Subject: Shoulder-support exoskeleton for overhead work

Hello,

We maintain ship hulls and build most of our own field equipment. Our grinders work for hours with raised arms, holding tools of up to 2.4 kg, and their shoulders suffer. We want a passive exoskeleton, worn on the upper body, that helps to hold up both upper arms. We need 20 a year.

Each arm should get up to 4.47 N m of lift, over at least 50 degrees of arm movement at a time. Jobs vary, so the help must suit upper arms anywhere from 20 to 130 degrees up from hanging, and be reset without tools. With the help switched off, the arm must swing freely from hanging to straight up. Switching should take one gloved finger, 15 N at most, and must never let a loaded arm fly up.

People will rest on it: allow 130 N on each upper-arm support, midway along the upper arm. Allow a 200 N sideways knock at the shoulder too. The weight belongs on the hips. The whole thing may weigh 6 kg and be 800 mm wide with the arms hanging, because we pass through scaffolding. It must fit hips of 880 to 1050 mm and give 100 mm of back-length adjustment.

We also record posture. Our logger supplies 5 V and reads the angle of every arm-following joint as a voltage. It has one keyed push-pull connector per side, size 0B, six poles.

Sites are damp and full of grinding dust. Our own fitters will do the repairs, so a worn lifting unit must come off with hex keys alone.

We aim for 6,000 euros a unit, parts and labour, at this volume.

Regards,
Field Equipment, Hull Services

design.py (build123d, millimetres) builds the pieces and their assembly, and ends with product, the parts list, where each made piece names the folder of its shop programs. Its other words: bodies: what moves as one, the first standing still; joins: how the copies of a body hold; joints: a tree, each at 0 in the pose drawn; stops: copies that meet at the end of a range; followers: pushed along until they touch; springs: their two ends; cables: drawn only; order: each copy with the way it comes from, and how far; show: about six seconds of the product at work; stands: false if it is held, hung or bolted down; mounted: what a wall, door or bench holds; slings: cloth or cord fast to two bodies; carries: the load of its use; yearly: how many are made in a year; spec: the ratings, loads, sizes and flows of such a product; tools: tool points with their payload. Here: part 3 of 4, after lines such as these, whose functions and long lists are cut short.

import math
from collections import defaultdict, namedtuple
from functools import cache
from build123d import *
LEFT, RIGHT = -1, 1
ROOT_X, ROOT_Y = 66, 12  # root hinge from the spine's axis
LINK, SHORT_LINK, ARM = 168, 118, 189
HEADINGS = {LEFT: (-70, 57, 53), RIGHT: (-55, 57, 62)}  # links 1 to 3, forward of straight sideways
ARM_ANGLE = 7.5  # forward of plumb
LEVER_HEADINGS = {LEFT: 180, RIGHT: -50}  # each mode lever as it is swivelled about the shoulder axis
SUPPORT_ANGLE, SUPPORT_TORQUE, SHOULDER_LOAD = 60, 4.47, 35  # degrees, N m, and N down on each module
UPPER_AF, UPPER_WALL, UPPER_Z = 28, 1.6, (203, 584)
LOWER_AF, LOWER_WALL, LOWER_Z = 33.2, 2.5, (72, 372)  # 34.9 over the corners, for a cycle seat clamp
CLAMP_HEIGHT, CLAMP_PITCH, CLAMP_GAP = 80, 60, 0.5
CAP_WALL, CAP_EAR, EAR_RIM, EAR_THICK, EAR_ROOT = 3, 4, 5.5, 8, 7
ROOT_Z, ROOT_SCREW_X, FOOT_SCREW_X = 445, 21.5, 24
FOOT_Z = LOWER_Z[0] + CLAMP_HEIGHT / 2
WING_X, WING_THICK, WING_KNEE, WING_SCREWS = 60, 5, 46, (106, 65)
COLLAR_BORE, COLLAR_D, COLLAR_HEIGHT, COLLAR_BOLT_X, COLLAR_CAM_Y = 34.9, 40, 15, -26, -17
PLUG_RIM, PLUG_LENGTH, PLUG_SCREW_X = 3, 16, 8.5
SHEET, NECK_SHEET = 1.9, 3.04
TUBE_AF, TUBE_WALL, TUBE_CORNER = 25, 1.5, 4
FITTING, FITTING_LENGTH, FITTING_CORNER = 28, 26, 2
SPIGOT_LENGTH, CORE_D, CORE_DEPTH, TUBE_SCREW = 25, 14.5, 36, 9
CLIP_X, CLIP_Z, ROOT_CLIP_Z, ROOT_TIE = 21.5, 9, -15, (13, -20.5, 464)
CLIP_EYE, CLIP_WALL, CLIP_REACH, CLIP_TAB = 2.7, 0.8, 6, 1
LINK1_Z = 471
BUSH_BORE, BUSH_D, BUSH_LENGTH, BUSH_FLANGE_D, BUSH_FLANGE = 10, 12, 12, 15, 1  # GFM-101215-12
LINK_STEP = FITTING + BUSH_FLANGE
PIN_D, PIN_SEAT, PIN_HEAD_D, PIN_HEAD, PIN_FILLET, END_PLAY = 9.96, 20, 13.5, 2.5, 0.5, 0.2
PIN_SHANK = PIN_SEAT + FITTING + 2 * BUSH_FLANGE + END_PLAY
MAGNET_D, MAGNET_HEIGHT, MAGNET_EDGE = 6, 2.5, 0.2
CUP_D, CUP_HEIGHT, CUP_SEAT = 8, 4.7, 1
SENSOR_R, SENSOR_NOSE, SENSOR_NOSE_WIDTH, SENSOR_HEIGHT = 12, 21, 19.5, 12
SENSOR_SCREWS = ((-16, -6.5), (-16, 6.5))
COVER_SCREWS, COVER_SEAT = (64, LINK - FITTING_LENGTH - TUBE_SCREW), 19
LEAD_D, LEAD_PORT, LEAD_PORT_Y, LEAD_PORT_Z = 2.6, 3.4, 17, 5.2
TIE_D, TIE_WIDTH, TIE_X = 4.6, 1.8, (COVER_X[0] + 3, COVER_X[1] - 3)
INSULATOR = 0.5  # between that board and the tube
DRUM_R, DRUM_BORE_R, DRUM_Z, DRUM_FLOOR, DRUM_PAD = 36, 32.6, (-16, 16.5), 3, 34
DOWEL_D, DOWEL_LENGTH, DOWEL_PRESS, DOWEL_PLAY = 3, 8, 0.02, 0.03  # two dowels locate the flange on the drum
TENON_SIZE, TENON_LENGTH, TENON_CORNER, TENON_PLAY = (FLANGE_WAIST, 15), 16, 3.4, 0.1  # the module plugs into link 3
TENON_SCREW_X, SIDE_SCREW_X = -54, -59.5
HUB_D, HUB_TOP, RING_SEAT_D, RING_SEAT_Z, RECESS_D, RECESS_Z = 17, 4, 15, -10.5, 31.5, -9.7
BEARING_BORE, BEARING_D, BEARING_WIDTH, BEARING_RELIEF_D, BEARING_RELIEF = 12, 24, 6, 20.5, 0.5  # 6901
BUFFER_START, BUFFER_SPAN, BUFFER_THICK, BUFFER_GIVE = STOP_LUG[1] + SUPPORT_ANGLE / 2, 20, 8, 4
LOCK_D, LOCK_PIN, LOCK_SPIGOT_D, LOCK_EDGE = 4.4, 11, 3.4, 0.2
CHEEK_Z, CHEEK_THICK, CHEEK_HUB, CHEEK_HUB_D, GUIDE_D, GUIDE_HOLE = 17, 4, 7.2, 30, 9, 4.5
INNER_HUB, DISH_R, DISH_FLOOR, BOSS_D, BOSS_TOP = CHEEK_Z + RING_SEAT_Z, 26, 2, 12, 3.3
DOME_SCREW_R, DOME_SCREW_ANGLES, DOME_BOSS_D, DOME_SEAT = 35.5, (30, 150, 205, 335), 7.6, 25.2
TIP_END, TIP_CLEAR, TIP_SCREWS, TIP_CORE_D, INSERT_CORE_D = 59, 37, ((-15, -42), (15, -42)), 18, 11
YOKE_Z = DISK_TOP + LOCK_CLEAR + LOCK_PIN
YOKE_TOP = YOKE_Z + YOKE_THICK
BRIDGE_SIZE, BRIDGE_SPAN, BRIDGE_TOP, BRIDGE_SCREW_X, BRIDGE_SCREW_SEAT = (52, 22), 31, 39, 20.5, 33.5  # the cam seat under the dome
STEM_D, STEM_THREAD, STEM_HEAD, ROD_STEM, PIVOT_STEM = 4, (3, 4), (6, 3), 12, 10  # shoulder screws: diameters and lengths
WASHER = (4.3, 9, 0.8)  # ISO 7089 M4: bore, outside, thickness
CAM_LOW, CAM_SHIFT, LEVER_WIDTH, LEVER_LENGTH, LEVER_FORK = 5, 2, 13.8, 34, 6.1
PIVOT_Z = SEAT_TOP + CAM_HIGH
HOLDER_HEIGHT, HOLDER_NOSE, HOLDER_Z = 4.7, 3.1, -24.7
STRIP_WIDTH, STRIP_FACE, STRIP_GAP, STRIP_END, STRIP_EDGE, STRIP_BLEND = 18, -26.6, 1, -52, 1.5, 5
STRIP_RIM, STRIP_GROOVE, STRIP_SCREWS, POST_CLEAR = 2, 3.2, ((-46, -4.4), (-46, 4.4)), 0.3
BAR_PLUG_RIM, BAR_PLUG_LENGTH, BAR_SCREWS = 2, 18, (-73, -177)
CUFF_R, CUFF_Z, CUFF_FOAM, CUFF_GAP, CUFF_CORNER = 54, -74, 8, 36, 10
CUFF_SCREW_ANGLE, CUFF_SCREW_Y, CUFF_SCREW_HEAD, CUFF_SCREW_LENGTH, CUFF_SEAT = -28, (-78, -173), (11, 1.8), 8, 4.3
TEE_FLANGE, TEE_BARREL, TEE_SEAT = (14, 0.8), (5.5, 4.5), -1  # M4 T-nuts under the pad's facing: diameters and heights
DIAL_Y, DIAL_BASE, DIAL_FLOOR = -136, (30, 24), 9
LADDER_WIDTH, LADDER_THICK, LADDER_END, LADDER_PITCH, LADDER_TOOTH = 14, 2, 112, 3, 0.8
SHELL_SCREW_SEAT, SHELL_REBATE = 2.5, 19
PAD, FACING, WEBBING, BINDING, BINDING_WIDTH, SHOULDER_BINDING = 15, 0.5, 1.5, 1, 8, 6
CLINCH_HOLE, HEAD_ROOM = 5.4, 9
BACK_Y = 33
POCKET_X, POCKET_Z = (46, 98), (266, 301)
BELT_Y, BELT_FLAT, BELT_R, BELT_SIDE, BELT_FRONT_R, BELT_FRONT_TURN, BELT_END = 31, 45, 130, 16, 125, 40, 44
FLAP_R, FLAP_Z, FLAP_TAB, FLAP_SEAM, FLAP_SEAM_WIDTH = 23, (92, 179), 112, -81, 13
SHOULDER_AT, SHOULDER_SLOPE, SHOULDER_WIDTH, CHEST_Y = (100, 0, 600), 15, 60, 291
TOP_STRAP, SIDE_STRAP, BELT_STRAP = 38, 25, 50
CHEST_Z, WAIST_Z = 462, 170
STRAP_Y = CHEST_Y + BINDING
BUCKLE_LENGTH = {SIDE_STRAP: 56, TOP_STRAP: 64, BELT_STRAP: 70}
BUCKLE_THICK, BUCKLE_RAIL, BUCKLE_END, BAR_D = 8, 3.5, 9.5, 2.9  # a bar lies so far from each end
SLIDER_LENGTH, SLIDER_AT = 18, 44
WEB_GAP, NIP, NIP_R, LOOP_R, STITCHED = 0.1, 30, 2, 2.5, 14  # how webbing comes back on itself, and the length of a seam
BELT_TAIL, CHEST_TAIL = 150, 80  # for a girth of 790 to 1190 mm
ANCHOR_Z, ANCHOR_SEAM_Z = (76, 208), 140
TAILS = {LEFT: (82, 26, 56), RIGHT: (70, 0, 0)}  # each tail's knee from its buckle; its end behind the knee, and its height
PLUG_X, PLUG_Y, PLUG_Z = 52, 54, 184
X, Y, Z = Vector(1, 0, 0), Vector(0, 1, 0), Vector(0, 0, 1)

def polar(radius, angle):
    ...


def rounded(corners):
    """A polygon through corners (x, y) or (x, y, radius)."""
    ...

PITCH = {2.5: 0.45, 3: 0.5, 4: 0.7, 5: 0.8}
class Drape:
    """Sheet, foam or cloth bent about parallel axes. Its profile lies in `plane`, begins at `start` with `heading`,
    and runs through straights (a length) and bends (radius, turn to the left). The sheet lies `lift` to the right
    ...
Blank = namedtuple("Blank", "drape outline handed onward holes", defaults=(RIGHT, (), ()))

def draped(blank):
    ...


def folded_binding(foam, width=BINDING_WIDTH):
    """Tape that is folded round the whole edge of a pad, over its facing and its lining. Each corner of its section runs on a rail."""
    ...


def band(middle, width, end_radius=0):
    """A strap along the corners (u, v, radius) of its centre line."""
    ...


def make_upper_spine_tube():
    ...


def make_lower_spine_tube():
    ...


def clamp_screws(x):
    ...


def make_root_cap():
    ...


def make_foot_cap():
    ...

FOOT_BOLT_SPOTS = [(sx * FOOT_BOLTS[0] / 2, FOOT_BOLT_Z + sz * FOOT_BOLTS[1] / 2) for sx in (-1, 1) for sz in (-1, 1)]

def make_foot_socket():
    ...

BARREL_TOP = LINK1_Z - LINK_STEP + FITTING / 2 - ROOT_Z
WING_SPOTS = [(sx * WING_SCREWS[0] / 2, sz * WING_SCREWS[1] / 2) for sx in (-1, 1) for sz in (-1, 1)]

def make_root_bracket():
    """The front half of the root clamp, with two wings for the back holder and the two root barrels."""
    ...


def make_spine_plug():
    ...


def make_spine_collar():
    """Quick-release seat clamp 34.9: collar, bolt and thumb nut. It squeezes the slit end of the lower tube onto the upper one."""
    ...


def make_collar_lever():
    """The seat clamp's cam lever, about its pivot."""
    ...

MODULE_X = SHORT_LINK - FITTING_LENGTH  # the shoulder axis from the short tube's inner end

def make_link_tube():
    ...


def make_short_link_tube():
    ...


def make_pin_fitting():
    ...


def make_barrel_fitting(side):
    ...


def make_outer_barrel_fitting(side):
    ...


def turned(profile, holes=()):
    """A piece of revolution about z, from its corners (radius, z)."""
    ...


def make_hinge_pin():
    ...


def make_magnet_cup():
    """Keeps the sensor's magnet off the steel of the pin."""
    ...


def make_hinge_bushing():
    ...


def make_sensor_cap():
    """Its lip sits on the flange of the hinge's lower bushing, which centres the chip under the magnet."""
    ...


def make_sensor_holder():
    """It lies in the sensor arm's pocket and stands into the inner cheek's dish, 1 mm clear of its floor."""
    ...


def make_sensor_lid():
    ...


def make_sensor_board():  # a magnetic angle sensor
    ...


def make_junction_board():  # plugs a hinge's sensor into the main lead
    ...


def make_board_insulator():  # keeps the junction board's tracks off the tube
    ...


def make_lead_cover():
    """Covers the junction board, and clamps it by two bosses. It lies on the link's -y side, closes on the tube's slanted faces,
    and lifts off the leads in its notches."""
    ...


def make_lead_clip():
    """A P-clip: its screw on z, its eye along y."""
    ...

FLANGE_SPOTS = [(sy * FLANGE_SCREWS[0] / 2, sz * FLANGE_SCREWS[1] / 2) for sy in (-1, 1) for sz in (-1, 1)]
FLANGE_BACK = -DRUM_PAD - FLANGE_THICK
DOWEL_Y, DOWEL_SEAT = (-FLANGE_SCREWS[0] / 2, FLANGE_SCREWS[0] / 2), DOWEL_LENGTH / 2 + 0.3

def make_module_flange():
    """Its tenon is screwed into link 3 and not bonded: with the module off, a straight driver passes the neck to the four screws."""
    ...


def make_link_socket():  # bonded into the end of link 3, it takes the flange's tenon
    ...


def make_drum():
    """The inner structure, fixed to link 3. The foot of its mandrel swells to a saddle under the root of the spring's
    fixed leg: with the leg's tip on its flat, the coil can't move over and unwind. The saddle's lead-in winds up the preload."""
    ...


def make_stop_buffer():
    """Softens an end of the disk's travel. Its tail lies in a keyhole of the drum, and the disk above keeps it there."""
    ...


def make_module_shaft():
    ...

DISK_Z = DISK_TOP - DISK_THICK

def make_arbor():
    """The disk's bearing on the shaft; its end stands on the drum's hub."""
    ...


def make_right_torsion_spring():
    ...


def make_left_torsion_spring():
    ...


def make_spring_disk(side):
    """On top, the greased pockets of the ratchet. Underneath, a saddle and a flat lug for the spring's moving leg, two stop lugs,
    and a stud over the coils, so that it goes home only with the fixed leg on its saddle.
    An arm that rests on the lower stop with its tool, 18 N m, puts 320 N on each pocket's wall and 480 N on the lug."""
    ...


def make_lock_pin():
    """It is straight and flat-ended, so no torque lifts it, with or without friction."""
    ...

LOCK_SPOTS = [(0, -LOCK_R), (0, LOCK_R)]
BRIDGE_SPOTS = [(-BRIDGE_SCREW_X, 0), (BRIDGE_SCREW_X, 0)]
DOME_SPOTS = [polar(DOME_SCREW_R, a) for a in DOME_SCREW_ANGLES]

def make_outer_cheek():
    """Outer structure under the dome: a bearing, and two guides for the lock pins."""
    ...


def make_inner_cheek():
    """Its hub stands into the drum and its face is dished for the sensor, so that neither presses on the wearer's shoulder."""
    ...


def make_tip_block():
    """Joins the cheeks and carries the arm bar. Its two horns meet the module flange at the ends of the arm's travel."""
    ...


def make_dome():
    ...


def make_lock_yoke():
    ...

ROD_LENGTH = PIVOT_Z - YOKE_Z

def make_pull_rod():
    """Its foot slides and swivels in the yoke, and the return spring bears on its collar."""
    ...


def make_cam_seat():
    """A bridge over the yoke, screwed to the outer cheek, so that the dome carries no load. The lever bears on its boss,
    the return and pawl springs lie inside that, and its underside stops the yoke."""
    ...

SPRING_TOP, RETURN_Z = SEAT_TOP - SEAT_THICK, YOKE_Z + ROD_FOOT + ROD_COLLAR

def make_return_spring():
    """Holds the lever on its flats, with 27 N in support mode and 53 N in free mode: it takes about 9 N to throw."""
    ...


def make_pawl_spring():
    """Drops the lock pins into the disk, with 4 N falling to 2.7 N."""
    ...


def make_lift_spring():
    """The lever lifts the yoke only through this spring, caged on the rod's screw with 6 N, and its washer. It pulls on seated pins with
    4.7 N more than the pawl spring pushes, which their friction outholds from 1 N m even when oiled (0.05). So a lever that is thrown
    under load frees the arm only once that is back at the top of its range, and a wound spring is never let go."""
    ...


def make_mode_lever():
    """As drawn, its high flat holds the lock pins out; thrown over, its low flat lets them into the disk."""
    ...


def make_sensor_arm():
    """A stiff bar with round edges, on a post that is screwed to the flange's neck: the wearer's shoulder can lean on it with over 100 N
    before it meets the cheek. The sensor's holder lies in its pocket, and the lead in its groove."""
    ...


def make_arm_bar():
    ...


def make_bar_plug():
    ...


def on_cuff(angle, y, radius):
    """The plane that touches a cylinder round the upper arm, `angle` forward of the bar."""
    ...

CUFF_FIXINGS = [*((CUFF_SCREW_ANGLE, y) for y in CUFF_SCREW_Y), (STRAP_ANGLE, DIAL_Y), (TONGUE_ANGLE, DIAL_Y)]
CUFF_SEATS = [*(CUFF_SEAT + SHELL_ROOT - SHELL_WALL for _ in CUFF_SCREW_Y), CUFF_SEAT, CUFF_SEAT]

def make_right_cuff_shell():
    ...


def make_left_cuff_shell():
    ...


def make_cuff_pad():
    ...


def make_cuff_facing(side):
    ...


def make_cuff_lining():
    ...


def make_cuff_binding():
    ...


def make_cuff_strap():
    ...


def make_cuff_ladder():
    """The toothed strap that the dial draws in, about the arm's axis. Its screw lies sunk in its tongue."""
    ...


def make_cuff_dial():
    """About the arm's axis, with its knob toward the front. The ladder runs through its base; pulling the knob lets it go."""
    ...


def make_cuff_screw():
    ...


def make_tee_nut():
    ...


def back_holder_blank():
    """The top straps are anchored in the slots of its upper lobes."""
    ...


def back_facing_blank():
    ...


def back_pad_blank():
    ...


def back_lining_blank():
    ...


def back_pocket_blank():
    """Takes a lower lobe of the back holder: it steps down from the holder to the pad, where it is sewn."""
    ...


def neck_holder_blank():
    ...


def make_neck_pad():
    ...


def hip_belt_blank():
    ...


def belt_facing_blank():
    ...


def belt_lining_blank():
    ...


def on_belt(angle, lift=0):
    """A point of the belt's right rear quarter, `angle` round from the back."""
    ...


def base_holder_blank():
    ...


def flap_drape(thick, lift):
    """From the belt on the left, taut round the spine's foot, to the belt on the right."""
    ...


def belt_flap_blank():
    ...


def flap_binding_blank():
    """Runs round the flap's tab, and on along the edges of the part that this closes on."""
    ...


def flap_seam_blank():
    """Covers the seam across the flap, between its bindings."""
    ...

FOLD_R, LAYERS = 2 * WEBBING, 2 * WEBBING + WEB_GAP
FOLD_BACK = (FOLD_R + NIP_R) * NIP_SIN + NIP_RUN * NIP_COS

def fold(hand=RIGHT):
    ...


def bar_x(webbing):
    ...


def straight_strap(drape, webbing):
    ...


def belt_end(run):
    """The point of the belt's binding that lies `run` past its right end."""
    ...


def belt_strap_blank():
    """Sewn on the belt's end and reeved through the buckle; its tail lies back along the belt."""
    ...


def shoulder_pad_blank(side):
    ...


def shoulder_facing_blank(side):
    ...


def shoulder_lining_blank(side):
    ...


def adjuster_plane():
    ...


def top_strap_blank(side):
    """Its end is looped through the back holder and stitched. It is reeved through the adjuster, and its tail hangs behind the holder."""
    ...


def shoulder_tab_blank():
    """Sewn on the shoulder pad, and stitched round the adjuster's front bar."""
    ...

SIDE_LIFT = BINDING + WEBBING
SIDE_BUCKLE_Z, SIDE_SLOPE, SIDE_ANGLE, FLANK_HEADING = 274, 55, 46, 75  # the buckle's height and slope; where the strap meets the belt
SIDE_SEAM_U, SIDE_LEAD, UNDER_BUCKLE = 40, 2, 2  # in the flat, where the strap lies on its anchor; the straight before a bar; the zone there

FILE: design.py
@cache
def side_drape(lift=0):
    """Round the wearer's right flank: on the belt, flat under the buckle, then to the chest."""
    start, leave = (on_belt(SIDE_ANGLE, SIDE_LIFT) + Vector(polar(run, SIDE_ANGLE)) for run in (-SIDE_SEAM_U, 22))
    flank = leave + Vector(polar(76, FLANK_HEADING))
    corners = [(start.X, start.Y), (leave.X, leave.Y, 25), (flank.X, flank.Y, 25), (168, STRAP_Y, 38), (60, STRAP_Y)]
    return Drape.through(Plane.XY, corners, WEBBING, lift)


def side_buckle_spot(run=0, lift=0):
    """In the flat, `run` along the buckle from its middle."""
    return tuple(Vector(side_drape(lift).zones[UNDER_BUCKLE].u + 31, SIDE_BUCKLE_Z) + Vector(polar(run, SIDE_SLOPE)))[:2]


def side_buckle_plane():
    return side_drape().frame(*side_buckle_spot()).location * Rot(0, 0, SIDE_SLOPE)


def side_fold(end, tail):
    """The webbing round the side buckle's upper (1) or lower (-1) bar."""
    buckle = Plane(side_buckle_plane())
    plane = Plane(buckle.origin, x_dir=buckle.x_dir * -end, z_dir=buckle.y_dir * -end)
    return straight_strap(Drape(plane, (-bar_x(SIDE_STRAP) - SIDE_LEAD, 0), 0, [SIDE_LEAD, *fold(), tail], WEBBING), SIDE_STRAP)


@cache
def side_strap_blank(side):
    """From the shoulder pad to the buckle, round whose upper bar it is stitched."""
    drape = side_drape()
    way = [side_buckle_spot(bar_x(SIDE_STRAP) + SIDE_LEAD), (*side_buckle_spot(90), 90), drape.flat((92, STRAP_Y, 432))]
    return Blank(drape, band(way, SIDE_STRAP), side, [(side_fold(1, STITCHED), UNDER_BUCKLE, 0)])


@cache
def side_tail_blank(side):
    """Sewn on the belt's anchor and reeved through the buckle. Its tail takes up the spine's travel and the wearer's height."""
    bar, lift, (run, behind, end) = bar_x(SIDE_STRAP), WEBBING + WEB_GAP, TAILS[side]
    rise = (side_buckle_spot()[0] - SIDE_SEAM_U) / math.cos(math.radians(SIDE_SLOPE))
    standing = [(SIDE_SEAM_U, ANCHOR_SEAM_Z), (*side_buckle_spot(-rise), 40), side_buckle_spot(-bar - SIDE_LEAD)]
    knee = side_buckle_spot(-run, lift)
    tail = [side_buckle_spot(-bar - FOLD_BACK - SIDE_LEAD, lift), (*knee, 40), (knee[0] - behind, end)]
    return Blank(side_drape(), band(standing, SIDE_STRAP), side,
                 [(side_fold(-1, SIDE_LEAD), UNDER_BUCKLE, 0), (Blank(side_drape(lift), band(tail, SIDE_STRAP)), -1, UNDER_BUCKLE)])


@cache
def strap_anchor_blank():
    """Sewn across the belt, about the middle of its curve."""
    turn, tail = 8, 3
    start = Vector(polar(BELT_R, -90 - turn / 2)) - Vector(polar(tail, -turn / 2))
    drape = Drape(Plane.XY, start, -turn / 2, [tail, (BELT_R, turn), tail], WEBBING, BINDING)
    return Blank(drape, band([(drape.length / 2, z) for z in ANCHOR_Z], drape.length))


@cache
def chest_strap_blank():
    """Sewn on the shoulder pad and reeved through the buckle."""
    return straight_strap(Drape.through(Plane.XY, [(112, STRAP_Y), (bar_x(SIDE_STRAP), STRAP_Y)], WEBBING, then=[*fold(), CHEST_TAIL]), SIDE_STRAP)


def make_base_holder():
    return draped(base_holder_blank())


def make_back_holder():
    return draped(back_holder_blank())


def make_neck_holder():
    return draped(neck_holder_blank())


def make_back_pad():
    return draped(back_pad_blank())


def make_back_facing():
    return draped(back_facing_blank())


def make_back_lining():
    return draped(back_lining_blank())


def make_back_binding():
    return folded_binding(back_pad_blank())


def make_back_pocket():
    return draped(back_pocket_blank())


def make_hip_belt():
    return draped(hip_belt_blank())


def make_belt_facing():
    return draped(belt_facing_blank())


def make_belt_lining():
    return draped(belt_lining_blank())


def make_belt_binding():
    return folded_binding(hip_belt_blank())


def make_belt_flap():
    return draped(belt_flap_blank())


def make_flap_binding():
    return draped(flap_binding_blank())


def make_flap_seam():
    with BuildPart() as piece:
        extrude(flap_seam_blank(), FACING)
    return piece.part


def make_belt_strap():
    return draped(belt_strap_blank())


def make_strap_anchor():
    return draped(strap_anchor_blank())


def make_chest_strap():
    return draped(chest_strap_blank())


def make_shoulder_pad(side):
    return draped(shoulder_pad_blank(side))


def make_shoulder_facing(side):
    return draped(shoulder_facing_blank(side))


def make_shoulder_lining(side):
    return draped(shoulder_lining_blank(side))


def make_shoulder_binding(side):
    return folded_binding(shoulder_pad_blank(side), SHOULDER_BINDING)


def make_shoulder_tab():
    return draped(shoulder_tab_blank())


def make_top_strap(side):
    return draped(top_strap_blank(side))


def make_side_strap(side):
    return draped(side_strap_blank(side))


def make_side_tail(side):
    return draped(side_tail_blank(side))


# ================================================================== bought parts
def make_buckle(webbing):
    """A side-release buckle along x, with a bar in each end. The webbing comes in on z = 0."""
    length, wide, bar = BUCKLE_LENGTH[webbing], webbing / 2 + BUCKLE_RAIL, bar_x(webbing)
    with BuildPart() as piece:
        with BuildSketch():
            RectangleRounded(length, 2 * wide, 3)
            with Locations((4, -wide - 9), (4, wide + 9)):
                Circle(12, mode=Mode.SUBTRACT)
        extrude(amount=BUCKLE_THICK)
        chamfer(piece.edges().filter_by(Axis.Z, reverse=True), 1)
        with BuildSketch(Plane.XZ):
            inside, bridge = bar - FOLD_R - 1, bar + FOLD_BACK
            add(rounded([(inside, 0), (length, 0), (length, LAYERS), (bridge, LAYERS), (bridge, BUCKLE_THICK), (inside, BUCKLE_THICK)]))
            with Locations((bar, FOLD_R)):
                Circle(BAR_D / 2, mode=Mode.SUBTRACT)
            mirror(about=Plane.YZ)
        extrude(amount=webbing / 2 + 0.5, both=True, mode=Mode.SUBTRACT)
        with Locations((FOLD_R + 5 - bar, 0, BUCKLE_THICK)):
            Box(1, 2 * wide, 2, mode=Mode.SUBTRACT)
    return piece.part


def make_strap_slider():
    """A three-bar slider along x, which keeps a tail on its strap. The webbing is drawn straight through it"""
    with BuildPart() as piece:
        with BuildSketch(Plane.XY.offset(-2)):
            RectangleRounded(SLIDER_LENGTH, SIDE_STRAP + 2 * BUCKLE_RAIL, 2.5)
        extrude(amount=LAYERS + 4)
        with BuildSketch(Plane.XZ):
            with Locations((0, LAYERS)):
                Rectangle(SLIDER_LENGTH, 10, align=(Align.CENTER, Align.MAX))
                Rectangle(SLIDER_LENGTH - 7, 10)
            with Locations((0, -0.5)):
                Rectangle(3, 10, align=(Align.CENTER, Align.MAX), mode=Mode.SUBTRACT)
        extrude(amount=SIDE_STRAP / 2 + 0.5, both=True, mode=Mode.SUBTRACT)
    return piece.part


def make_lead_plug():
    return turned([(0, 0), (3.5, 0), (3.5, 9), (4.7, 9), (4.7, 25), (4, 25), (4, 28), (4.7, 28), (4.7, 32), (2.2, 38), (0, 38)])


HEADS = {("ISO4762", 2.5): (4.5, 2.5, 2), ("ISO4762", 3): (5.5, 3, 2.5), ("ISO4762", 4): (7, 4, 3),
         ("ISO7380", 2.5): (4.7, 1.4, 1.5), ("ISO7380", 3): (5.7, 1.65, 2), ("ISO7380", 4): (7.6, 2.2, 2.5),
         ("ISO10642", 3): (6.72, 0, 2), ("ISO10642", 4): (8.96, 0, 2.5), ("ISO10642", 5): (11.2, 0, 3),
         ("TAPPING", 2.9): (5.5, 2.4, 2)}  # across, high, key


def make_screw(standard, d, length):
    across_head, high, key = HEADS[standard, d]
    r, head, end = d / 2, across_head / 2, 0.1 * d
    shank = [(0, -length), (r - end, -length), (r, end - length)]
    if standard == "ISO10642":
        top = [(r, r - head), (head, 0), (0, 0)]
    elif standard == "ISO4762":
        top = [(r, 0), (head, 0), (head, high - end), (head - end, high), (0, high)]
    else:
        top = [(r, 0), (head, 0), (head, 0.2 * high), (0.8 * head, 0.65 * high), (0.45 * head, high), (0, high)]
    with BuildPart() as piece:
        add(turned(shank + top))
        with BuildSketch(Plane.XY.offset(high)):
            RegularPolygon(key / 2, 6, major_radius=False)
        extrude(amount=-0.45 * d, mode=Mode.SUBTRACT)
    return piece.part


def make_shoulder_screw(length):
    """Its shoulder bears on z = 0."""
    (thread, end), (head, high), r = STEM_THREAD, STEM_HEAD, STEM_D / 2 - 0.01
    with BuildPart() as piece:
        add(turned([(0, -end), (thread / 2 - 0.3, -end), (thread / 2, 0.3 - end), (thread / 2, 0), (r, 0), (r, length), (head / 2, length),
                    (head / 2, length + high - 0.3), (head / 2 - 0.3, length + high), (0, length + high)]))
        with BuildSketch(Plane.XY.offset(length + high)):
            RegularPolygon(1, 6, major_radius=False)
        extrude(amount=-1.8, mode=Mode.SUBTRACT)
    return piece.part


def make_dowel(d, length):
    r, end = d / 2, d / 10
    return turned([(0, 0), (r - end, 0), (r, end), (r, length - end), (r - end, length), (0, length)])


def make_ring(bore, outside, width):
    return turned([(bore / 2, 0), (outside / 2, 0), (outside / 2, width), (bore / 2, width)])


def make_clinch_nut():
    return turned([(2, -0.9), (CLINCH_HOLE / 2, -0.9), (CLINCH_HOLE / 2, 0), (3.95, 0), (3.95, 2), (2, 2)])


def make_magnet():
    r, edge, top = MAGNET_D / 2, MAGNET_EDGE, MAGNET_HEIGHT
    return turned([(0, 0), (r - edge, 0), (r, edge), (r, top - edge), (r - edge, top), (0, top)])


# ================================================================== places, bodies and order of assembly
HAND = {LEFT: "Left", RIGHT: "Right"}
PLACES, BODIES, JOINS, ORDER = defaultdict(list), defaultdict(list), [], []
SCREWS = {  # standard, thread, length, finish; every machine screw goes in with medium threadlocker, which no join names
    "Clamp screw": ("ISO7380", 4, 12, "stainless steel"), "Holder screw": ("ISO7380", 4, 10, "stainless steel"),
    "Neck screw": ("ISO4762", 4, 10, "stainless steel"), "Bar screw": ("ISO7380", 4, 8, "stainless steel"),
    "Tube screw": ("ISO7380", 3, 6, "stainless steel"), "Strip screw": ("ISO10642", 3, 20, "blackened steel"),
    "Tenon screw": ("ISO7380", 3, 12, "stainless steel"), "Side screw": ("ISO7380", 3, 12, "blackened steel"),
    "Pin screw": ("ISO10642", 5, 16, "blackened steel"), "Lid screw": ("ISO7380", 2.5, 18, "stainless steel"),
    "Clip screw": ("ISO7380", 2.5, 5, "blackened steel"), "Cover screw": ("ISO4762", 3, 12, "blackened steel"),
    "Flange screw": ("ISO4762", 3, 16, "blackened steel"), "Cheek screw": ("ISO10642", 4, 12, "blackened steel"),
    "Dome screw": ("ISO4762", 2.5, 8, "blackened steel"), "Sensor screw": ("ISO7380", 2.5, 5, "stainless steel"),
    "Cover tapping screw": ("TAPPING", 2.9, 13, "blackened steel")}
BARRELS = {side: ("Root bracket", f"{hand} barrel fitting", f"{hand} outer barrel fitting") for side, hand in HAND.items()}
FLIP = Rot(180, 0, 0)


def facing(at, way):
    """A place whose z axis points along `way`."""
    return Plane(at, z_dir=way).location


def turned_by(place, way):
    return (place * Pos(way)).position - place.position


def put(piece, body, place):
    PLACES[piece].append(place)
    BODIES[body].append(name := f"{piece}-{len(PLACES[piece])}")
    return name


def fit(steps, piece, body, places, way=Z, travel=30, **words):
    """Adds copies, and the step that brings them in from `way`, which is given in the first one's own axes."""
    places = places if isinstance(places, list) else [places]
    names = [put(piece, body, place) for place in places]
    steps.append({"put": names, **(words or {"from": turned_by(places[0], way), "travel": travel})} if steps else {"put": names})
    return names[0] if len(names) == 1 else names


def drive(steps, screw, body, places):
    return fit(steps, screw, body, places, Z, SCREWS[screw][2] + 2)


def group(steps, name, inner, way, travel):
    steps += [{"group": name, "steps": inner}, {"put": ["@" + name], **({"from": way, "travel": travel} if steps else {})}]


def join(how, first, *others):
    JOINS.extend([first, other, how] for other in others)


@cache
def link_frames(side):
    """Each link's place: its first hinge on z, and x along it."""
    frames, at = [], Vector(side * ROOT_X, ROOT_Y, LINK1_Z)
    for heading in HEADINGS[side]:
        frames.append(Pos(at) * Rot(0, 0, heading if side == RIGHT else 180 - heading))
        at = (frames[-1] * Pos(LINK, 0, LINK_STEP)).position
    return frames


def module_frame(side):
    return link_frames(side)[2] * Pos(SHORT_LINK, 0, 0) * Rot(90 * side, 0, 0)


def arm_frame(side):
    return module_frame(side) * Rot(0, 0, ARM_ANGLE if side == RIGHT else 180 - ARM_ANGLE)


def sensor_frame(side, hinge):
    """Under the barrel of a hinge, with the sensor's nose along -x."""
    if hinge == 0:
        return Pos(side * ROOT_X, ROOT_Y, ROOT_Z + BARREL_TOP - FITTING) * Rot(0, 0, 0 if side == RIGHT else 180)
    return link_frames(side)[hinge - 1] * Pos(LINK, 0, -FITTING / 2)


def link_body(side, n):
    return f"{HAND[side].lower()} link {n}" if n else "spine"


def fit_bushings(steps, body, under, barrel):
    join("press", barrel, fit(steps, "Hinge bushing", body, under * Pos(0, 0, FITTING), Z, 12), fit(steps, "Hinge bushing", body, under * FLIP, Z, 12))


def fit_clip(steps, body, place):
    fit(steps, "Lead clip", body, place)
    drive(steps, "Clip screw", body, place * Pos(0, 0, CLIP_TAB))

def build_spine():
    foot, root = Pos(0, 0, FOOT_Z), Pos(0, 0, ROOT_Z)
    upright = Rot(0, -90, 0)
    fit(ORDER, "Base holder", "base", Location())
    socket = fit(ORDER, "Foot socket", "base", foot, -Y)
    drive(ORDER, "Holder screw", "base", [foot * facing((x, BELT_Y, z), Y) for x, z in FOOT_BOLT_SPOTS])
    lower = fit(ORDER, "Lower spine tube", "base", Pos(0, 0, LOWER_Z[0]) * upright, -Y, 40)
    cap = fit(ORDER, "Foot cap", "base", foot, -Y)
    drive(ORDER, "Clamp screw", "base", [foot * facing((x, -CLAMP_GAP - CAP_EAR, z), -Y) for x, z in clamp_screws(FOOT_SCREW_X)])
    at = Pos(0, 0, LOWER_Z[1] - COLLAR_HEIGHT / 2)
    collar = put("Spine collar", "base", at)
    ORDER.append({"put": [collar, put("Collar lever", "collar lever", at * Pos(COLLAR_BOLT_X, COLLAR_CAM_Y, 0))], "from": Z, "travel": 30})
    join("clamp", lower, socket, cap, collar)

    upper = fit(ORDER, "Upper spine tube", "spine", Pos(0, 0, UPPER_Z[0]) * upright, X, LOWER_Z[1] - UPPER_Z[0] + 10)
    steps = []
    bracket = fit(steps, "Root bracket", "spine", root)
    for side in HAND:
        fit_bushings(steps, "spine", sensor_frame(side, 0), bracket)
    group(ORDER, "root bracket", steps, Y, 30)
    join("clamp", upper, bracket, fit(ORDER, "Root cap", "spine", root, -Y))
    drive(ORDER, "Clamp screw", "spine", [root * facing((x, -CLAMP_GAP - CAP_EAR, z), -Y) for x, z in clamp_screws(ROOT_SCREW_X)])
    for side in HAND:
        fit_clip(ORDER, "spine", root * Plane((side * ROOT_SCREW_X, -CLAMP_GAP - CAP_EAR, ROOT_CLIP_Z), x_dir=X * -side, z_dir=-Y).location)
        fit(ORDER, "Cable tie", "spine", Pos(side * ROOT_TIE[0], *ROOT_TIE[1:]), in_place="tied")
    steps = []
    holder = fit(steps, "Back holder", "spine", Location())
    join("press", holder, *fit(steps, "Clinch nut", "spine", [root * facing((x, BACK_Y + SHEET, z), Y) for x, z in WING_SPOTS], Z, 5))
    group(ORDER, "back holder", steps, Y, 30)
    drive(ORDER, "Holder screw", "spine", [root * facing((x, BACK_Y - WING_THICK, z), -Y) for x, z in WING_SPOTS])
    join("glue", upper, fit(ORDER, "Spine plug", "spine", Pos(0, 0, UPPER_Z[1])))
    neck = fit(ORDER, "Neck holder", "spine", Location())
    drive(ORDER, "Neck screw", "spine", [Pos(s * PLUG_SCREW_X, 0, UPPER_Z[1] + PLUG_RIM + NECK_SHEET) for s in (-1, 1)])
    join("glue", neck, fit(ORDER, "Neck pad", "spine", Location(), Z, 40))


def laminate(steps, body, place, foam, *covers):
    """Fabric is laid on both sides of a pad's foam and bonded to it, and tape is sewn round their edge. Gives the names of facing and binding."""
    *fabric, tape = (fit(steps, cover, body, place, in_place="wound") for cover in covers)  # laminated flat and then bent to the wearer
    join("glue", foam, *fabric)
    join("sew", tape, *fabric)
    return fabric[0], tape


def build_harness():
    def half_turn(z):
        return Pos(0, 0, z) * Rot(0, 180, 0)

    here, threaded, steps = Location(), {"in_place": "threaded"}, []
    belt, binding = laminate(steps, "base", here, fit(steps, "Hip belt", "base", here), "Belt facing", "Belt lining", "Belt binding")
    group(ORDER, "belt", steps, Y, 40)
    join("glue", belt, "Base holder-1")  # by adhesive hook-and-loop tape, so that it comes off for washing
    flap = fit(ORDER, "Belt flap", "base", here, -Y, 80)
    join("sew", binding, flap)  # only the flap's left end is sewn; its right end closes with hook-and-loop tape
    on_flap = flap_drape(FACING, WEBBING)
    join("sew", flap, fit(ORDER, "Flap binding", "base", here, -Y, 80),
         fit(ORDER, "Flap seam", "base", on_flap.frame(on_flap.length / 2 + FLAP_SEAM, sum(FLAP_Z) / 2).location))
    buckle = fit(ORDER, "Belt buckle", "base", Plane((0, belt_end(10)[1], WAIST_Z), x_dir=X, z_dir=Y).location, Z)
    for place in (Pos(0, 0, WAIST_Z), half_turn(WAIST_Z)):
        strap = fit(ORDER, "Belt strap", "base", place, **threaded)
        join("sew", strap, binding)
        join("tie", strap, buckle)  # reeved round its bar

    steps = []
    back, _ = laminate(steps, "spine", here, fit(steps, "Back pad", "spine", here), "Back facing", "Back lining", "Back binding")
    group(ORDER, "back pad", steps, Y, 60)
    join("glue", back, "Back holder-1")  # by adhesive hook-and-loop tape
    join("sew", back, *fit(ORDER, "Back pocket", "spine", [Pos(s * sum(POCKET_X) / 2, 0, 0) for s in HAND], -Y))
    for side, hand in HAND.items():
        steps = []
        foam = fit(steps, f"{hand} shoulder pad", "spine", here)
        shoulder, edge = laminate(steps, "spine", here, foam, *(f"{hand} shoulder {cover}" for cover in ("facing", "lining", "binding")))
        group(ORDER, f"{hand.lower()} shoulder pad", steps, Y, 40)
        adjuster = fit(ORDER, "Strap adjuster", "spine", handed(adjuster_plane(), side))
        tab = fit(ORDER, "Shoulder tab", "spine", Pos(side * SHOULDER_AT[0], *SHOULDER_AT[1:]) * Rot(0, side * SHOULDER_SLOPE, 0), **threaded)
        top = fit(ORDER, f"{hand} top strap", "spine", here, **threaded)
        if side == LEFT:
            chest_buckle = fit(ORDER, "Strap buckle", "spine", Plane((0, STRAP_Y, CHEST_Z), x_dir=X, z_dir=Y).location)
        chest = fit(ORDER, "Chest strap", "spine", Pos(0, 0, CHEST_Z) if side == RIGHT else half_turn(CHEST_Z), **threaded)
        anchor = fit(ORDER, "Strap anchor", "base", Pos(side * BELT_FLAT, BELT_Y + BELT_R, 0) * Rot(0, 0, side * SIDE_ANGLE), -Y)
        buckle = fit(ORDER, "Strap buckle", "base", handed(side_buckle_plane(), side))
        slider = fit(ORDER, "Strap slider", "base", handed(side_buckle_plane() * Pos(-SLIDER_AT, 0, 0), side))
        tail = fit(ORDER, f"{hand} side tail", "base", here, **threaded)
        strap = fit(ORDER, f"{hand} side strap", "spine", here, **threaded)
        join("sew", shoulder, tab)
        join("sew", edge, chest, strap)
        join("sew", anchor, binding, tail)
        join("sew", tab, adjuster)
        for webbing, bar in ((top, "Back holder-1"), (top, adjuster), (chest, chest_buckle), (tail, buckle)):
            join("tie", webbing, bar)  # wound round a bar
        join("clamp", slider, tail)
        fit(ORDER, "Lead plug", "spine", Pos(side * PLUG_X, PLUG_Y, PLUG_Z), Z, 40)


def handed(place, side):
    """The place of a symmetric part on the left, from its place on the right."""
    plane = Plane(place)
    return Plane(*(Vector(side * v.X, v.Y, v.Z) for v in (plane.origin, plane.x_dir, plane.z_dir))).location


def fit_pin_fitting(steps, side, hinge, tube_name):
    body, frame = link_body(side, hinge + 1), link_frames(side)[hinge]
    join("glue", tube_name, fit(steps, "Pin fitting", body, frame, -X, SPIGOT_LENGTH + 5))
    for s in (-1, 1):
        drive(steps, "Tube screw", body, frame * facing((FITTING_LENGTH + TUBE_SCREW, s * TUBE_AF / 2, 0), Y * s))


def build_link(side, hinge):
    body, frame, steps = link_body(side, hinge + 1), link_frames(side)[hinge], []
    outward = Rot(0 if side == RIGHT else 180, 0, 0)
    barrel = fit(steps, BARRELS[side][hinge + 1], body, frame * Pos(LINK, 0, 0))
    fit_bushings(steps, body, sensor_frame(side, hinge + 1), barrel)
    link_tube = fit(steps, "Link tube", body, frame * Pos(FITTING_LENGTH, 0, 0) * outward, -X)
    join("glue", link_tube, barrel)
    fit_pin_fitting(steps, side, hinge, link_tube)
    drive(steps, "Tube screw", body, frame * outward * facing((COVER_SCREWS[1], TUBE_AF / 2, 0), Y))
    on_tube = frame * outward * Pos(0, -TUBE_AF / 2, 0) * Rot(90, 0, 0)
    fit(steps, "Board insulator", body, on_tube)
    fit(steps, "Junction board", body, on_tube * Pos(0, 0, INSULATOR))
    ties = [(TIE_X[0], -LEAD_PORT_Z), (TIE_X[1], -LEAD_PORT_Z), (TIE_X[1], LEAD_PORT_Z)]
    fit(steps, "Cable tie", body, [frame * facing((x - TIE_WIDTH / 2, -side * LEAD_PORT_Y, z), X) for x, z in ties], in_place="tied")  # a pull on a lead ends here
    fit(steps, "Lead cover", body, frame * outward, -Y)
    for screw, x in zip(("Cover tapping screw", "Cover screw"), COVER_SCREWS):
        drive(steps, screw, body, frame * outward * facing((x, -COVER_SEAT, 0), -Y))
    if hinge == 1:
        fit_clip(steps, body, frame * Plane((CLIP_X, -side * FITTING / 2, CLIP_Z), x_dir=-X, z_dir=Y * -side).location)
    return steps


def build_module(side):
    hand, body = HAND[side].lower(), link_body(side, 3)
    arm, disk, lock, rod = (f"{hand} {name}" for name in ("arm", "disk", "lock", "rod"))
    module, outer, steps = module_frame(side), arm_frame(side), []
    out = turned_by(module, Z)
    drum = fit(steps, "Drum", body, module)
    shaft = fit(steps, "Module shaft", body, module)
    join("press", drum, shaft)
    join("press", drum, *fit(steps, "Flange dowel", body, [module * facing((DOWEL_LENGTH / 2 - DRUM_PAD, y, 0), -X) for y in DOWEL_Y], Z, 10))
    fit(steps, "Module flange", body, module, -X)
    drive(steps, "Flange screw", body, [module * facing((FLANGE_BACK, y, z), -X) for y, z in FLANGE_SPOTS])
    for place, way in [(module * Pos(0, 0, HUB_TOP), Z), (module * Pos(0, 0, HUB_TOP + BUFFER_THICK) * FLIP, -Z)][::side]:
        join("glue", drum, fit(steps, "Stop buffer", body, place, way))
    at, inner = module * Rot(0, 0, side * SUPPORT_ANGLE / 2), []
    arbor = fit(inner, "Arbor", disk, at)
    join("glue", fit(inner, f"{HAND[side]} spring disk", disk, at * Pos(0, 0, DISK_Z), Z, 12), arbor)  # with retaining compound, against its collar
    # The greased spring is hooked into the disk while it is slack. The two go in together, turned until the stop lug passes its buffer
    fit(inner, f"{HAND[side]} torsion spring", body, module, -Z, 15)
    group(steps, disk, inner, out, 45)

    # Each bearing is pressed on by its inner ring, up to a shoulder. The cheek then slides over it, with a retaining compound of the removable grade
    for cheek, face, inset in (("Inner cheek", outer * Rot(0, 180, 0) * Pos(0, 0, CHEEK_Z), INNER_HUB), ("Outer cheek", outer * Pos(0, 0, CHEEK_Z), 0)):
        rings = [put("Bearing inner ring", body, face * Pos(0, 0, -inset)), put("Bearing outer ring", arm, face * Pos(0, 0, -inset))]
        steps.append({"put": rings, "from": turned_by(face, Z), "travel": 10})
        join("press", shaft, rings[0])
        plate = fit(steps, cheek, arm, face, Z, 12)
        join("glue", plate, rings[1])
        if cheek == "Inner cheek":
            join("glue", plate, fit(steps, "Magnet", arm, face * Pos(0, 0, BOSS_TOP - MAGNET_HEIGHT), Z, 6))
            tip = fit(steps, "Tip block", arm, outer, -Y, 50)
        drive(steps, "Cheek screw", arm, [face * Pos(*at, CHEEK_THICK) for at in TIP_SCREWS])

    at, inner = outer * Pos(0, 0, YOKE_Z), []
    yoke = fit(inner, "Lock yoke", lock, at)
    join("glue", yoke, *fit(inner, "Lock pin", lock, [at * Pos(*spot, -LOCK_PIN) for spot in LOCK_SPOTS], -Z, 10))  # up to their shoulders
    fit(inner, "Pull rod", rod, lever_frame(side) * Pos(0, 0, -ROD_LENGTH))
    fit(inner, "Lift washer", rod, at * FLIP, Z, 12)
    fit(inner, "Lift spring", rod, at * Pos(0, 0, -ROD_STEM), -Z, 12)
    fit(inner, "Rod screw", rod, at * FLIP, Z, ROD_STEM + 6)
    group(steps, lock, inner, out, ROD_STEM + 10)
    fit(steps, "Return spring", rod, outer * Pos(0, 0, RETURN_Z))
    fit(steps, "Pawl spring", lock, outer * Pos(0, 0, YOKE_TOP))
    fit(steps, "Cam seat", arm, outer, Z, 40)
    drive(steps, "Flange screw", arm, [outer * Pos(*at, BRIDGE_SCREW_SEAT) for at in BRIDGE_SPOTS])
    fit(steps, "Dome", arm, outer, Z, 45)
    drive(steps, "Dome screw", arm, [outer * Pos(*at, DOME_SEAT) for at in DOME_SPOTS])
    fit(steps, "Mode lever", f"{hand} lever", lever_frame(side), Z, 15)
    fit(steps, "Pivot screw", f"{hand} lever", lever_frame(side) * facing(Y * (LEVER_FORK / 2), -Y), Z, PIVOT_STEM + 6)

    at, inner = module * Pos(0, 0, HOLDER_Z), []
    fit(inner, "Sensor holder", body, at)
    fit(inner, "Sensor board", body, at, -Z)
    fit(inner, "Sensor arm", body, module, -Z)
    drive(inner, "Sensor screw", body, [at * Pos(*spot, HOLDER_NOSE) for spot in SENSOR_SCREWS])
    group(steps, f"{hand} shoulder sensor", inner, -out, 20)
    drive(steps, "Strip screw", body, [module * Pos(*spot, STRIP_FACE) * FLIP for spot in STRIP_SCREWS])

    inner = []
    link_tube = fit(inner, "Short link tube", body, module * Pos(-MODULE_X, 0, 0))
    join("glue", link_tube, fit(inner, "Link socket", body, module, X, TENON_LENGTH + 5))
    fit_pin_fitting(inner, side, 2, link_tube)
    fit_clip(inner, body, link_frames(side)[2] * Plane((CLIP_X, side * FITTING / 2, CLIP_Z), x_dir=X, z_dir=Y * side).location)
    group(steps, f"{body} tube", inner, turned_by(module, -X), TENON_LENGTH + 12)
    for s in (-1, 1):
        drive(steps, "Tenon screw", body, module * facing((TENON_SCREW_X, s * TUBE_AF / 2, 0), Y * s))
    drive(steps, "Side screw", body, module * Pos(SIDE_SCREW_X, 0, TUBE_AF / 2))

    bar = fit(steps, "Arm bar", arm, outer * Pos(0, -TIP_END, 0) * Rot(0, 0, -90), X)
    join("glue", bar, tip, fit(steps, "Bar plug", arm, outer * Pos(0, BAR_PLUG_RIM - ARM, 0) * Rot(90, 0, 0)))
    drive(steps, "Bar screw", arm, outer * Pos(0, BAR_SCREWS[0], TUBE_AF / 2))
    shell = fit(steps, f"{HAND[side]} cuff shell", arm, outer, -Z, 10)
    drive(steps, "Cheek screw", arm, [outer * Pos(0, y, CUFF_Z + CUFF_R + SHELL_SCREW_SEAT) * FLIP for y in BAR_SCREWS])
    at, inner = outer * Pos(0, 0, CUFF_Z), []
    fixings = [outer * on_cuff(side * angle, y, CUFF_R).location for angle, y in CUFF_FIXINGS]
    rolled = at * Rot(0, 0 if side == RIGHT else 180, 0)
    foam = fit(inner, "Cuff pad", arm, rolled)
    for place in fixings:
        fit(inner, "T-nut", arm, place * Pos(0, 0, TEE_SEAT), Z, 10)
    pad = fit(inner, f"{HAND[side]} cuff facing", arm, at, in_place="wound")  # laminated flat and then bent to the wearer
    join("glue", foam, pad)
    join("sew", pad, laminate(inner, arm, rolled, foam, "Cuff lining", "Cuff binding")[1])
    steps += [{"group": f"{hand} cuff pad", "steps": inner}, {"put": [f"@{hand} cuff pad"], "in_place": "wound"}]  # curled up, and let out in the shell
    join("glue", shell, pad)  # besides its screws, adhesive hook-and-loop tape keeps it from curling
    at = at * Pos(0, DIAL_Y, 0) * Rot(0, 0, 0 if side == RIGHT else 180)
    strap, dial = fit(steps, "Cuff strap", arm, at, in_place="wound"), put("Cuff dial", arm, at)
    steps.append({"put": [dial, put("Cuff ladder", arm, at)], "from": turned_by(at, X), "travel": 30})
    join("sew", strap, dial)
    for place, seat, webbing in zip(fixings, CUFF_SEATS, (0, 0, WEBBING, WEBBING)):
        fit(steps, "Cuff screw", arm, place * Pos(0, 0, seat + webbing), Z, CUFF_SCREW_LENGTH + 2)
    return steps


def lever_frame(side):
    return arm_frame(side) * Pos(0, 0, PIVOT_Z) * Rot(0, 0, LEVER_HEADINGS[side])


def close_hinge(side, hinge):
    """The pin goes up through the bushings, its screw down into it, and the sensor under it."""
    moving, fixed, under, steps = link_body(side, hinge + 1), link_body(side, hinge), sensor_frame(side, hinge), []
    at = under * Pos(0, 0, -BUSH_FLANGE - END_PLAY)
    pin, mouth = fit(steps, "Hinge pin", moving, at), at * Pos(0, 0, CUP_SEAT - PIN_HEAD - CUP_HEIGHT)
    join("glue", fit(steps, "Magnet cup", moving, mouth, -Z, 6), pin, fit(steps, "Magnet", moving, mouth, -Z, 6))
    group(ORDER, f"{moving} pin", steps, -Z, PIN_SHANK + 2)
    drive(ORDER, "Pin screw", moving, link_frames(side)[hinge] * Pos(0, 0, FITTING / 2))
    at = under * Pos(0, 0, -SENSOR_HEIGHT)
    fit(ORDER, "Sensor cap", fixed, at, -Z, 15)
    fit(ORDER, "Sensor board", fixed, at, -Z, 15)
    fit(ORDER, "Sensor lid", fixed, at * Pos(0, 0, -SHEET), -Z, 15)
    drive(ORDER, "Lid screw", fixed, [at * Pos(*spot, -SHEET) * FLIP for spot in SENSOR_SCREWS])


def copies(piece, shape):
    return [place * shape for place in PLACES[piece]]


def screws(name):
    return copies(name, make_screw(*SCREWS[name][:3]))


BODIES["base"] = []
build_spine()
build_harness()
for _side in HAND:
    for _hinge in range(3):
        group(ORDER, link_body(_side, _hinge + 1), build_link(_side, _hinge) if _hinge < 2 else build_module(_side), Z, 15)
        close_hinge(_side, _hinge)

if __name__ == "__main__":
    assembly = Compound(children=[
        *copies("Lower spine tube", make_lower_spine_tube()),  # Lower spine tube
        *copies("Upper spine tube", make_upper_spine_tube()),  # Upper spine tube
        *copies("Foot socket", make_foot_socket()),  # Foot socket
        *copies("Foot cap", make_foot_cap()),  # Foot cap
        *copies("Root bracket", make_root_bracket()),  # Root bracket
        *copies("Root cap", make_root_cap()),  # Root cap
        *copies("Spine plug", make_spine_plug()),  # Spine plug
        *copies("Base holder", make_base_holder()),  # Base holder
        *copies("Back holder", make_back_holder()),  # Back holder
        *copies("Neck holder", make_neck_holder()),  # Neck holder
        *copies("Link tube", make_link_tube()),  # Link tube
        *copies("Short link tube", make_short_link_tube()),  # Short link tube
        *copies("Pin fitting", make_pin_fitting()),  # Pin fitting
        *copies("Left barrel fitting", make_barrel_fitting(LEFT)),  # Left barrel fitting
        *copies("Right barrel fitting", make_barrel_fitting(RIGHT)),  # Right barrel fitting
        *copies("Left outer barrel fitting", make_outer_barrel_fitting(LEFT)),  # Left outer barrel fitting
        *copies("Right outer barrel fitting", make_outer_barrel_fitting(RIGHT)),  # Right outer barrel fitting
        *copies("Hinge pin", make_hinge_pin()),  # Hinge pin
        *copies("Magnet cup", make_magnet_cup()),  # Magnet cup
        *copies("Sensor cap", make_sensor_cap()),  # Sensor cap
        *copies("Sensor lid", make_sensor_lid()),  # Sensor lid
        *copies("Sensor board", make_sensor_board()),  # Sensor board
        *copies("Junction board", make_junction_board()),  # Junction board
        *copies("Board insulator", make_board_insulator()),  # Board insulator
        *copies("Lead cover", make_lead_cover()),  # Lead cover
        *copies("Link socket", make_link_socket()),  # Link socket
        *copies("Module flange", make_module_flange()),  # Module flange
        *copies("Drum", make_drum()),  # Drum
        *copies("Stop buffer", make_stop_buffer()),  # Stop buffer
        *copies("Module shaft", make_module_shaft()),  # Module shaft
        *copies("Arbor", make_arbor()),  # Arbor
        *copies("Left torsion spring", make_left_torsion_spring()),  # Left torsion spring
        *copies("Right torsion spring", make_right_torsion_spring()),  # Right torsion spring
        *copies("Left spring disk", make_spring_disk(LEFT)),  # Left spring disk
        *copies("Right spring disk", make_spring_disk(RIGHT)),  # Right spring disk
        *copies("Inner cheek", make_inner_cheek()),  # Inner cheek
        *copies("Outer cheek", make_outer_cheek()),  # Outer cheek
        *copies("Tip block", make_tip_block()),  # Tip block
        *copies("Dome", make_dome()),  # Dome
        *copies("Lock yoke", make_lock_yoke()),  # Lock yoke
        *copies("Lock pin", make_lock_pin()),  # Lock pin
        *copies("Pull rod", make_pull_rod()),  # Pull rod
        *copies("Return spring", make_return_spring()),  # Return spring
        *copies("Pawl spring", make_pawl_spring()),  # Pawl spring
        *copies("Lift spring", make_lift_spring()),  # Lift spring
        *copies("Cam seat", make_cam_seat()),  # Cam seat
        *copies("Mode lever", make_mode_lever()),  # Mode lever
        *copies("Sensor arm", make_sensor_arm()),  # Sensor arm
        *copies("Sensor holder", make_sensor_holder()),  # Sensor holder
        *copies("Arm bar", make_arm_bar()),  # Arm bar
        *copies("Bar plug", make_bar_plug()),  # Bar plug
        *copies("Left cuff shell", make_left_cuff_shell()),  # Left cuff shell
        *copies("Right cuff shell", make_right_cuff_shell()),  # Right cuff shell
        *copies("Cuff pad", make_cuff_pad()),  # Cuff pad
        *copies("Left cuff facing", make_cuff_facing(LEFT)),  # Left cuff facing
        *copies("Right cuff facing", make_cuff_facing(RIGHT)),  # Right cuff facing
        *copies("Cuff lining", make_cuff_lining()),  # Cuff lining
        *copies("Back facing", make_back_facing()),  # Back facing
        *copies("Back lining", make_back_lining()),  # Back lining
        *copies("Belt facing", make_belt_facing()),  # Belt facing
        *copies("Belt lining", make_belt_lining()),  # Belt lining
        *copies("Left shoulder facing", make_shoulder_facing(LEFT)),  # Left shoulder facing
        *copies("Right shoulder facing", make_shoulder_facing(RIGHT)),  # Right shoulder facing
        *copies("Left shoulder lining", make_shoulder_lining(LEFT)),  # Left shoulder lining
        *copies("Right shoulder lining", make_shoulder_lining(RIGHT)),  # Right shoulder lining
        *copies("Cuff binding", make_cuff_binding()),  # Cuff binding
        *copies("Cuff strap", make_cuff_strap()),  # Cuff strap
        *copies("Neck pad", make_neck_pad()),  # Neck pad
        *copies("Back pad", make_back_pad()),  # Back pad
        *copies("Back binding", make_back_binding()),  # Back binding
        *copies("Back pocket", make_back_pocket()),  # Back pocket
        *copies("Hip belt", make_hip_belt()),  # Hip belt
        *copies("Belt binding", make_belt_binding()),  # Belt binding
        *copies("Belt flap", make_belt_flap()),  # Belt flap
        *copies("Flap binding", make_flap_binding()),  # Flap binding
        *copies("Flap seam", make_flap_seam()),  # Flap seam
        *copies("Belt strap", make_belt_strap()),  # Belt strap
        *copies("Strap anchor", make_strap_anchor()),  # Strap anchor
        *copies("Chest strap", make_chest_strap()),  # Chest strap
        *copies("Left shoulder pad", make_shoulder_pad(LEFT)),  # Left shoulder pad
        *copies("Right shoulder pad", make_shoulder_pad(RIGHT)),  # Right shoulder pad
        *copies("Left shoulder binding", make_shoulder_binding(LEFT)),  # Left shoulder binding
        *copies("Right shoulder binding", make_shoulder_binding(RIGHT)),  # Right shoulder binding
        *copies("Shoulder tab", make_shoulder_tab()),  # Shoulder tab
        *copies("Left top strap", make_top_strap(LEFT)),  # Left top strap
        *copies("Right top strap", make_top_strap(RIGHT)),  # Right top strap
        *copies("Left side strap", make_side_strap(LEFT)),  # Left side strap
        *copies("Right side strap", make_side_strap(RIGHT)),  # Right side strap
        *copies("Left side tail", make_side_tail(LEFT)),  # Left side tail
        *copies("Right side tail", make_side_tail(RIGHT)),  # Right side tail
        *copies("Spine collar", make_spine_collar()),  # Spine collar
        *copies("Collar lever", make_collar_lever()),  # Collar lever
        *copies("Hinge bushing", make_hinge_bushing()),  # Hinge bushing
        *copies("Bearing inner ring", make_ring(BEARING_BORE, 15.8, BEARING_WIDTH)),  # Bearing inner ring
        *copies("Bearing outer ring", make_ring(15.9, BEARING_D, BEARING_WIDTH)),  # Bearing outer ring
        *copies("Magnet", make_magnet()),  # Magnet
        *copies("Flange dowel", make_dowel(DOWEL_D, DOWEL_LENGTH)),  # Flange dowel
        *copies("Lift washer", make_ring(*WASHER)),  # Lift washer
        *copies("Clinch nut", make_clinch_nut()),  # Clinch nut
        *copies("Cuff dial", make_cuff_dial()),  # Cuff dial
        *copies("Cuff ladder", make_cuff_ladder()),  # Cuff ladder
        *copies("Cuff screw", make_cuff_screw()),  # Cuff screw
        *copies("T-nut", make_tee_nut()),  # T-nut
        *copies("Belt buckle", make_buckle(BELT_STRAP)),  # Belt buckle
        *copies("Strap buckle", make_buckle(SIDE_STRAP)),  # Strap buckle
        *copies("Strap adjuster", make_buckle(TOP_STRAP)),  # Strap adjuster
        *copies("Strap slider", make_strap_slider()),  # Strap slider
        *copies("Lead clip", make_lead_clip()),  # Lead clip
        *copies("Cable tie", make_ring(LEAD_D, TIE_D, TIE_WIDTH)),  # Cable tie
        *copies("Lead plug", make_lead_plug()),  # Lead plug
        *screws("Clamp screw"),  # Clamp screw
        *screws("Holder screw"),  # Holder screw
        *screws("Neck screw"),  # Neck screw
        *screws("Bar screw"),  # Bar screw
        *screws("Tube screw"),  # Tube screw
        *screws("Strip screw"),  # Strip screw
        *screws("Tenon screw"),  # Tenon screw
        *screws("Side screw"),  # Side screw
        *screws("Pin screw"),  # Pin screw
        *screws("Lid screw"),  # Lid screw
        *screws("Clip screw"),  # Clip screw
        *screws("Cover screw"),  # Cover screw
        *screws("Cover tapping screw"),  # Cover tapping screw
        *screws("Flange screw"),  # Flange screw
        *screws("Cheek screw"),  # Cheek screw
        *screws("Dome screw"),  # Dome screw
        *copies("Rod screw", make_shoulder_screw(ROD_STEM)),  # Rod screw
        *copies("Pivot screw", make_shoulder_screw(PIVOT_STEM)),  # Pivot screw
        *screws("Sensor screw"),  # Sensor screw
    ])


# ================================================================== the product
TUBES, ALU, HARD_ALU, BENT = "aluminium 6063-T6", "aluminium 6061-T6", "aluminium 7075-T6", "aluminium 5052-H32"
STEEL, STAINLESS = "alloy steel 42CrMo4", "stainless steel 420"
SPRING_WIRE = "stainless spring steel 301"
FOAM, FABRIC = "foam (flame-retardant)", "fabric (flame-retardant)"  # against grinding sparks; the foam weighs at most 150 kg/m3
CARBON, BLACK, GLOSS, NYLON = "#26282b anodised aluminium", "#1d1e23 anodised aluminium", "#1c1e26 paint", "#24262d plastic"
BRIGHT, ORANGE, RED, CLOTH, WEB = "aluminium", "#d08a1c anodised aluminium", "#8c1f28 anodised aluminium", "#262930 fabric", "#131419 fabric"
MADE = [  # material, finish, pieces
    (TUBES, CARBON, ["Lower spine tube", "Upper spine tube", "Link tube", "Short link tube", "Arm bar"]),
    (ALU, BLACK, ["Foot socket", "Foot cap", "Root bracket", "Root cap", "Spine plug", *BARRELS[LEFT][1:], *BARRELS[RIGHT][1:]]),
    (HARD_ALU, CARBON, ["Base holder", "Back holder"]),
    (BENT, CARBON, ["Neck holder"]),
    (STAINLESS, "stainless steel", ["Hinge pin", "Lock pin"]),
    ("PA12", NYLON, ["Sensor cap", "Lead cover", "Sensor holder", "Left cuff shell", "Right cuff shell"]),
    (BENT, BRIGHT, ["Sensor lid"]),
    ("FR4", "green plastic", ["Sensor board", "Junction board"]),
    (ALU, BRIGHT, ["Module flange", "Link socket", "Sensor arm", "Magnet cup"]),
    (HARD_ALU, BLACK, ["Pin fitting", "Drum", "Inner cheek", "Outer cheek", "Tip block"]),
    (STEEL, "steel", ["Module shaft"]),
    ("phosphor bronze", "bronze", ["Arbor"]),
    (SPRING_WIRE, "stainless steel", ["Left torsion spring", "Right torsion spring"]),
    (STEEL, "blackened steel", ["Left spring disk", "Right spring disk", "Lock yoke", "Pull rod"]),
    ("resin", GLOSS, ["Dome"]),
    ("spring steel", "blackened steel", ["Return spring", "Pawl spring", "Lift spring"]),
    ("acetal (POM)", "black plastic", ["Cam seat"]),
    ("rubber NBR", "black rubber", ["Stop buffer"]),
    ("PET", "white plastic", ["Board insulator"]),
    (HARD_ALU, ORANGE, ["Mode lever"]),
    (ALU, RED, ["Bar plug"]),
    (FOAM, CLOTH, ["Cuff pad", "Neck pad", "Back pad", "Hip belt", "Left shoulder pad", "Right shoulder pad"]),
    (FABRIC, WEB, ["Cuff strap", "Flap binding", "Belt strap", "Strap anchor", "Chest strap", "Shoulder tab", "Left top strap", "Right top strap",
                     "Left side strap", "Right side strap", "Left side tail", "Right side tail"]),
    (FABRIC, CLOTH, ["Left cuff facing", "Right cuff facing", "Cuff lining", "Back facing", "Back lining", "Back pocket", "Belt facing", "Belt lining",
                       "Belt flap", "Flap seam", "Left shoulder facing", "Right shoulder facing", "Left shoulder lining", "Right shoulder lining"]),
]
BOUGHT = {
    **{name: {"bought": f"{standard} {'' if standard == 'TAPPING' else 'M'}{d}x{length}", "finish": finish}
       for name, (standard, d, length, finish) in SCREWS.items()},
    "Spine collar": {"bought": "quick-release seat clamp 34.9", "material": "aluminium", "finish": BRIGHT, "grams": 32},
    "Collar lever": {"bought": "quick-release seat clamp 34.9", "material": "aluminium", "finish": BRIGHT, "grams": 13},
    "Hinge bushing": {"bought": "flanged polymer plain bushing GFM-101215-12", "material": "PA6-GF30", "finish": "dark grey plastic", "grams": 0.7},  # a filled bearing polymer
    "Bearing inner ring": {"bought": "BEARING 6901"},
    "Bearing outer ring": {"bought": "BEARING 6901"},
    "Magnet": {"bought": f"diametrically magnetised disc magnet N35H, {MAGNET_D}x{MAGNET_HEIGHT}", "material": "NdFeB", "finish": "chrome", "grams": 0.53},
    "Flange dowel": {"bought": f"ISO2338 {DOWEL_D}x{DOWEL_LENGTH}"},
    "Lift washer": {"bought": "ISO7089 M4"},

    **{name: {"bought": f"precision shoulder screw {STEM_D}x{length}, thread M3", "material": "stainless steel 304", "finish": "stainless steel", "grams": grams,
              "threads": [{"male": True, "d": STEM_THREAD[0], "pitch": PITCH[3], "from": [0, 0, 0], "to": [0, 0, -STEM_THREAD[1]]}]}
       for name, length, grams in (("Rod screw", ROD_STEM, 2), ("Pivot screw", PIVOT_STEM, 1.8))},
    "Clinch nut": {"bought": "CLINCH M4"},  # the hardened type, for sheet up to 90 HRB
    **{name: {"bought": f"sew-on ratchet dial 25 mm with ladder strap {LADDER_WIDTH} mm", "material": "PA6", "finish": "black plastic", "grams": grams}
       for name, grams in (("Cuff dial", 8), ("Cuff ladder", 3))},
    "Cuff screw": {"bought": f"low-head socket screw M4x{CUFF_SCREW_LENGTH}, head {CUFF_SCREW_HEAD[0]}", "material": "stainless steel 304", "finish": "blackened steel", "grams": 2,
                   "threads": [{"male": True, "d": 4, "pitch": PITCH[4], "from": [0, 0, 0], "to": [0, 0, -CUFF_SCREW_LENGTH]}]},
    "T-nut": {"bought": f"round-base T-nut M4, base {TEE_FLANGE[0]}", "material": "stainless steel 304", "finish": "stainless steel", "grams": 1.3,
              "threads": [{"male": False, "d": 4, "pitch": PITCH[4], "from": [0, 0, TEE_BARREL[1]], "to": [0, 0, -TEE_FLANGE[1]]}]},
    **{name: {"bought": f"flame-retardant polyester binding tape {width} mm, cut to length", "material": FABRIC, "finish": WEB, "grams": grams}
       for name, width, grams in (("Belt binding", 36, 22), ("Back binding", 36, 16), ("Cuff binding", 28, 8),
                                  ("Left shoulder binding", 32, 12), ("Right shoulder binding", 32, 12))},
    "Belt buckle": {"bought": "side-release buckle 50 mm", "material": "acetal (POM)", "finish": "black plastic", "grams": 26},
    "Strap buckle": {"bought": "side-release buckle 25 mm", "material": "acetal (POM)", "finish": "black plastic", "grams": 10},
    "Strap adjuster": {"bought": "side-release buckle 38 mm", "material": "acetal (POM)", "finish": "black plastic", "grams": 17},
    "Strap slider": {"bought": "three-bar slider 25 mm", "material": "acetal (POM)", "finish": "black plastic", "grams": 2},
    "Lead clip": {"bought": "nylon P-clip 2.4 mm", "material": "PA6", "finish": "black plastic", "grams": 0.2},
    "Cable tie": {"bought": "nylon cable tie 1.8 mm, trimmed", "material": "PA6", "finish": "black plastic", "grams": 0.1},
    "Lead plug": {"bought": "keyed push-pull plug, size 0B, 6 poles, 5 V 1 A", "material": "brass", "finish": "chrome", "grams": 11}}


def copy_in(body, piece, nth=0):
    return [name for name in BODIES[body] if name.rpartition("-")[0] == piece][nth]


def folds(side):
    """Each hinge's angle as drawn."""
    headings = (0, *HEADINGS[side])
    return [b - a for a, b in zip(headings, headings[1:])]


def chain_to(side, *angles):
    """Joint values that bring the three hinges to these angles."""
    return {f"{HAND[side].lower()} A{n + 1}": angle - folds(side)[n] for n, angle in enumerate(angles) if angle is not None}
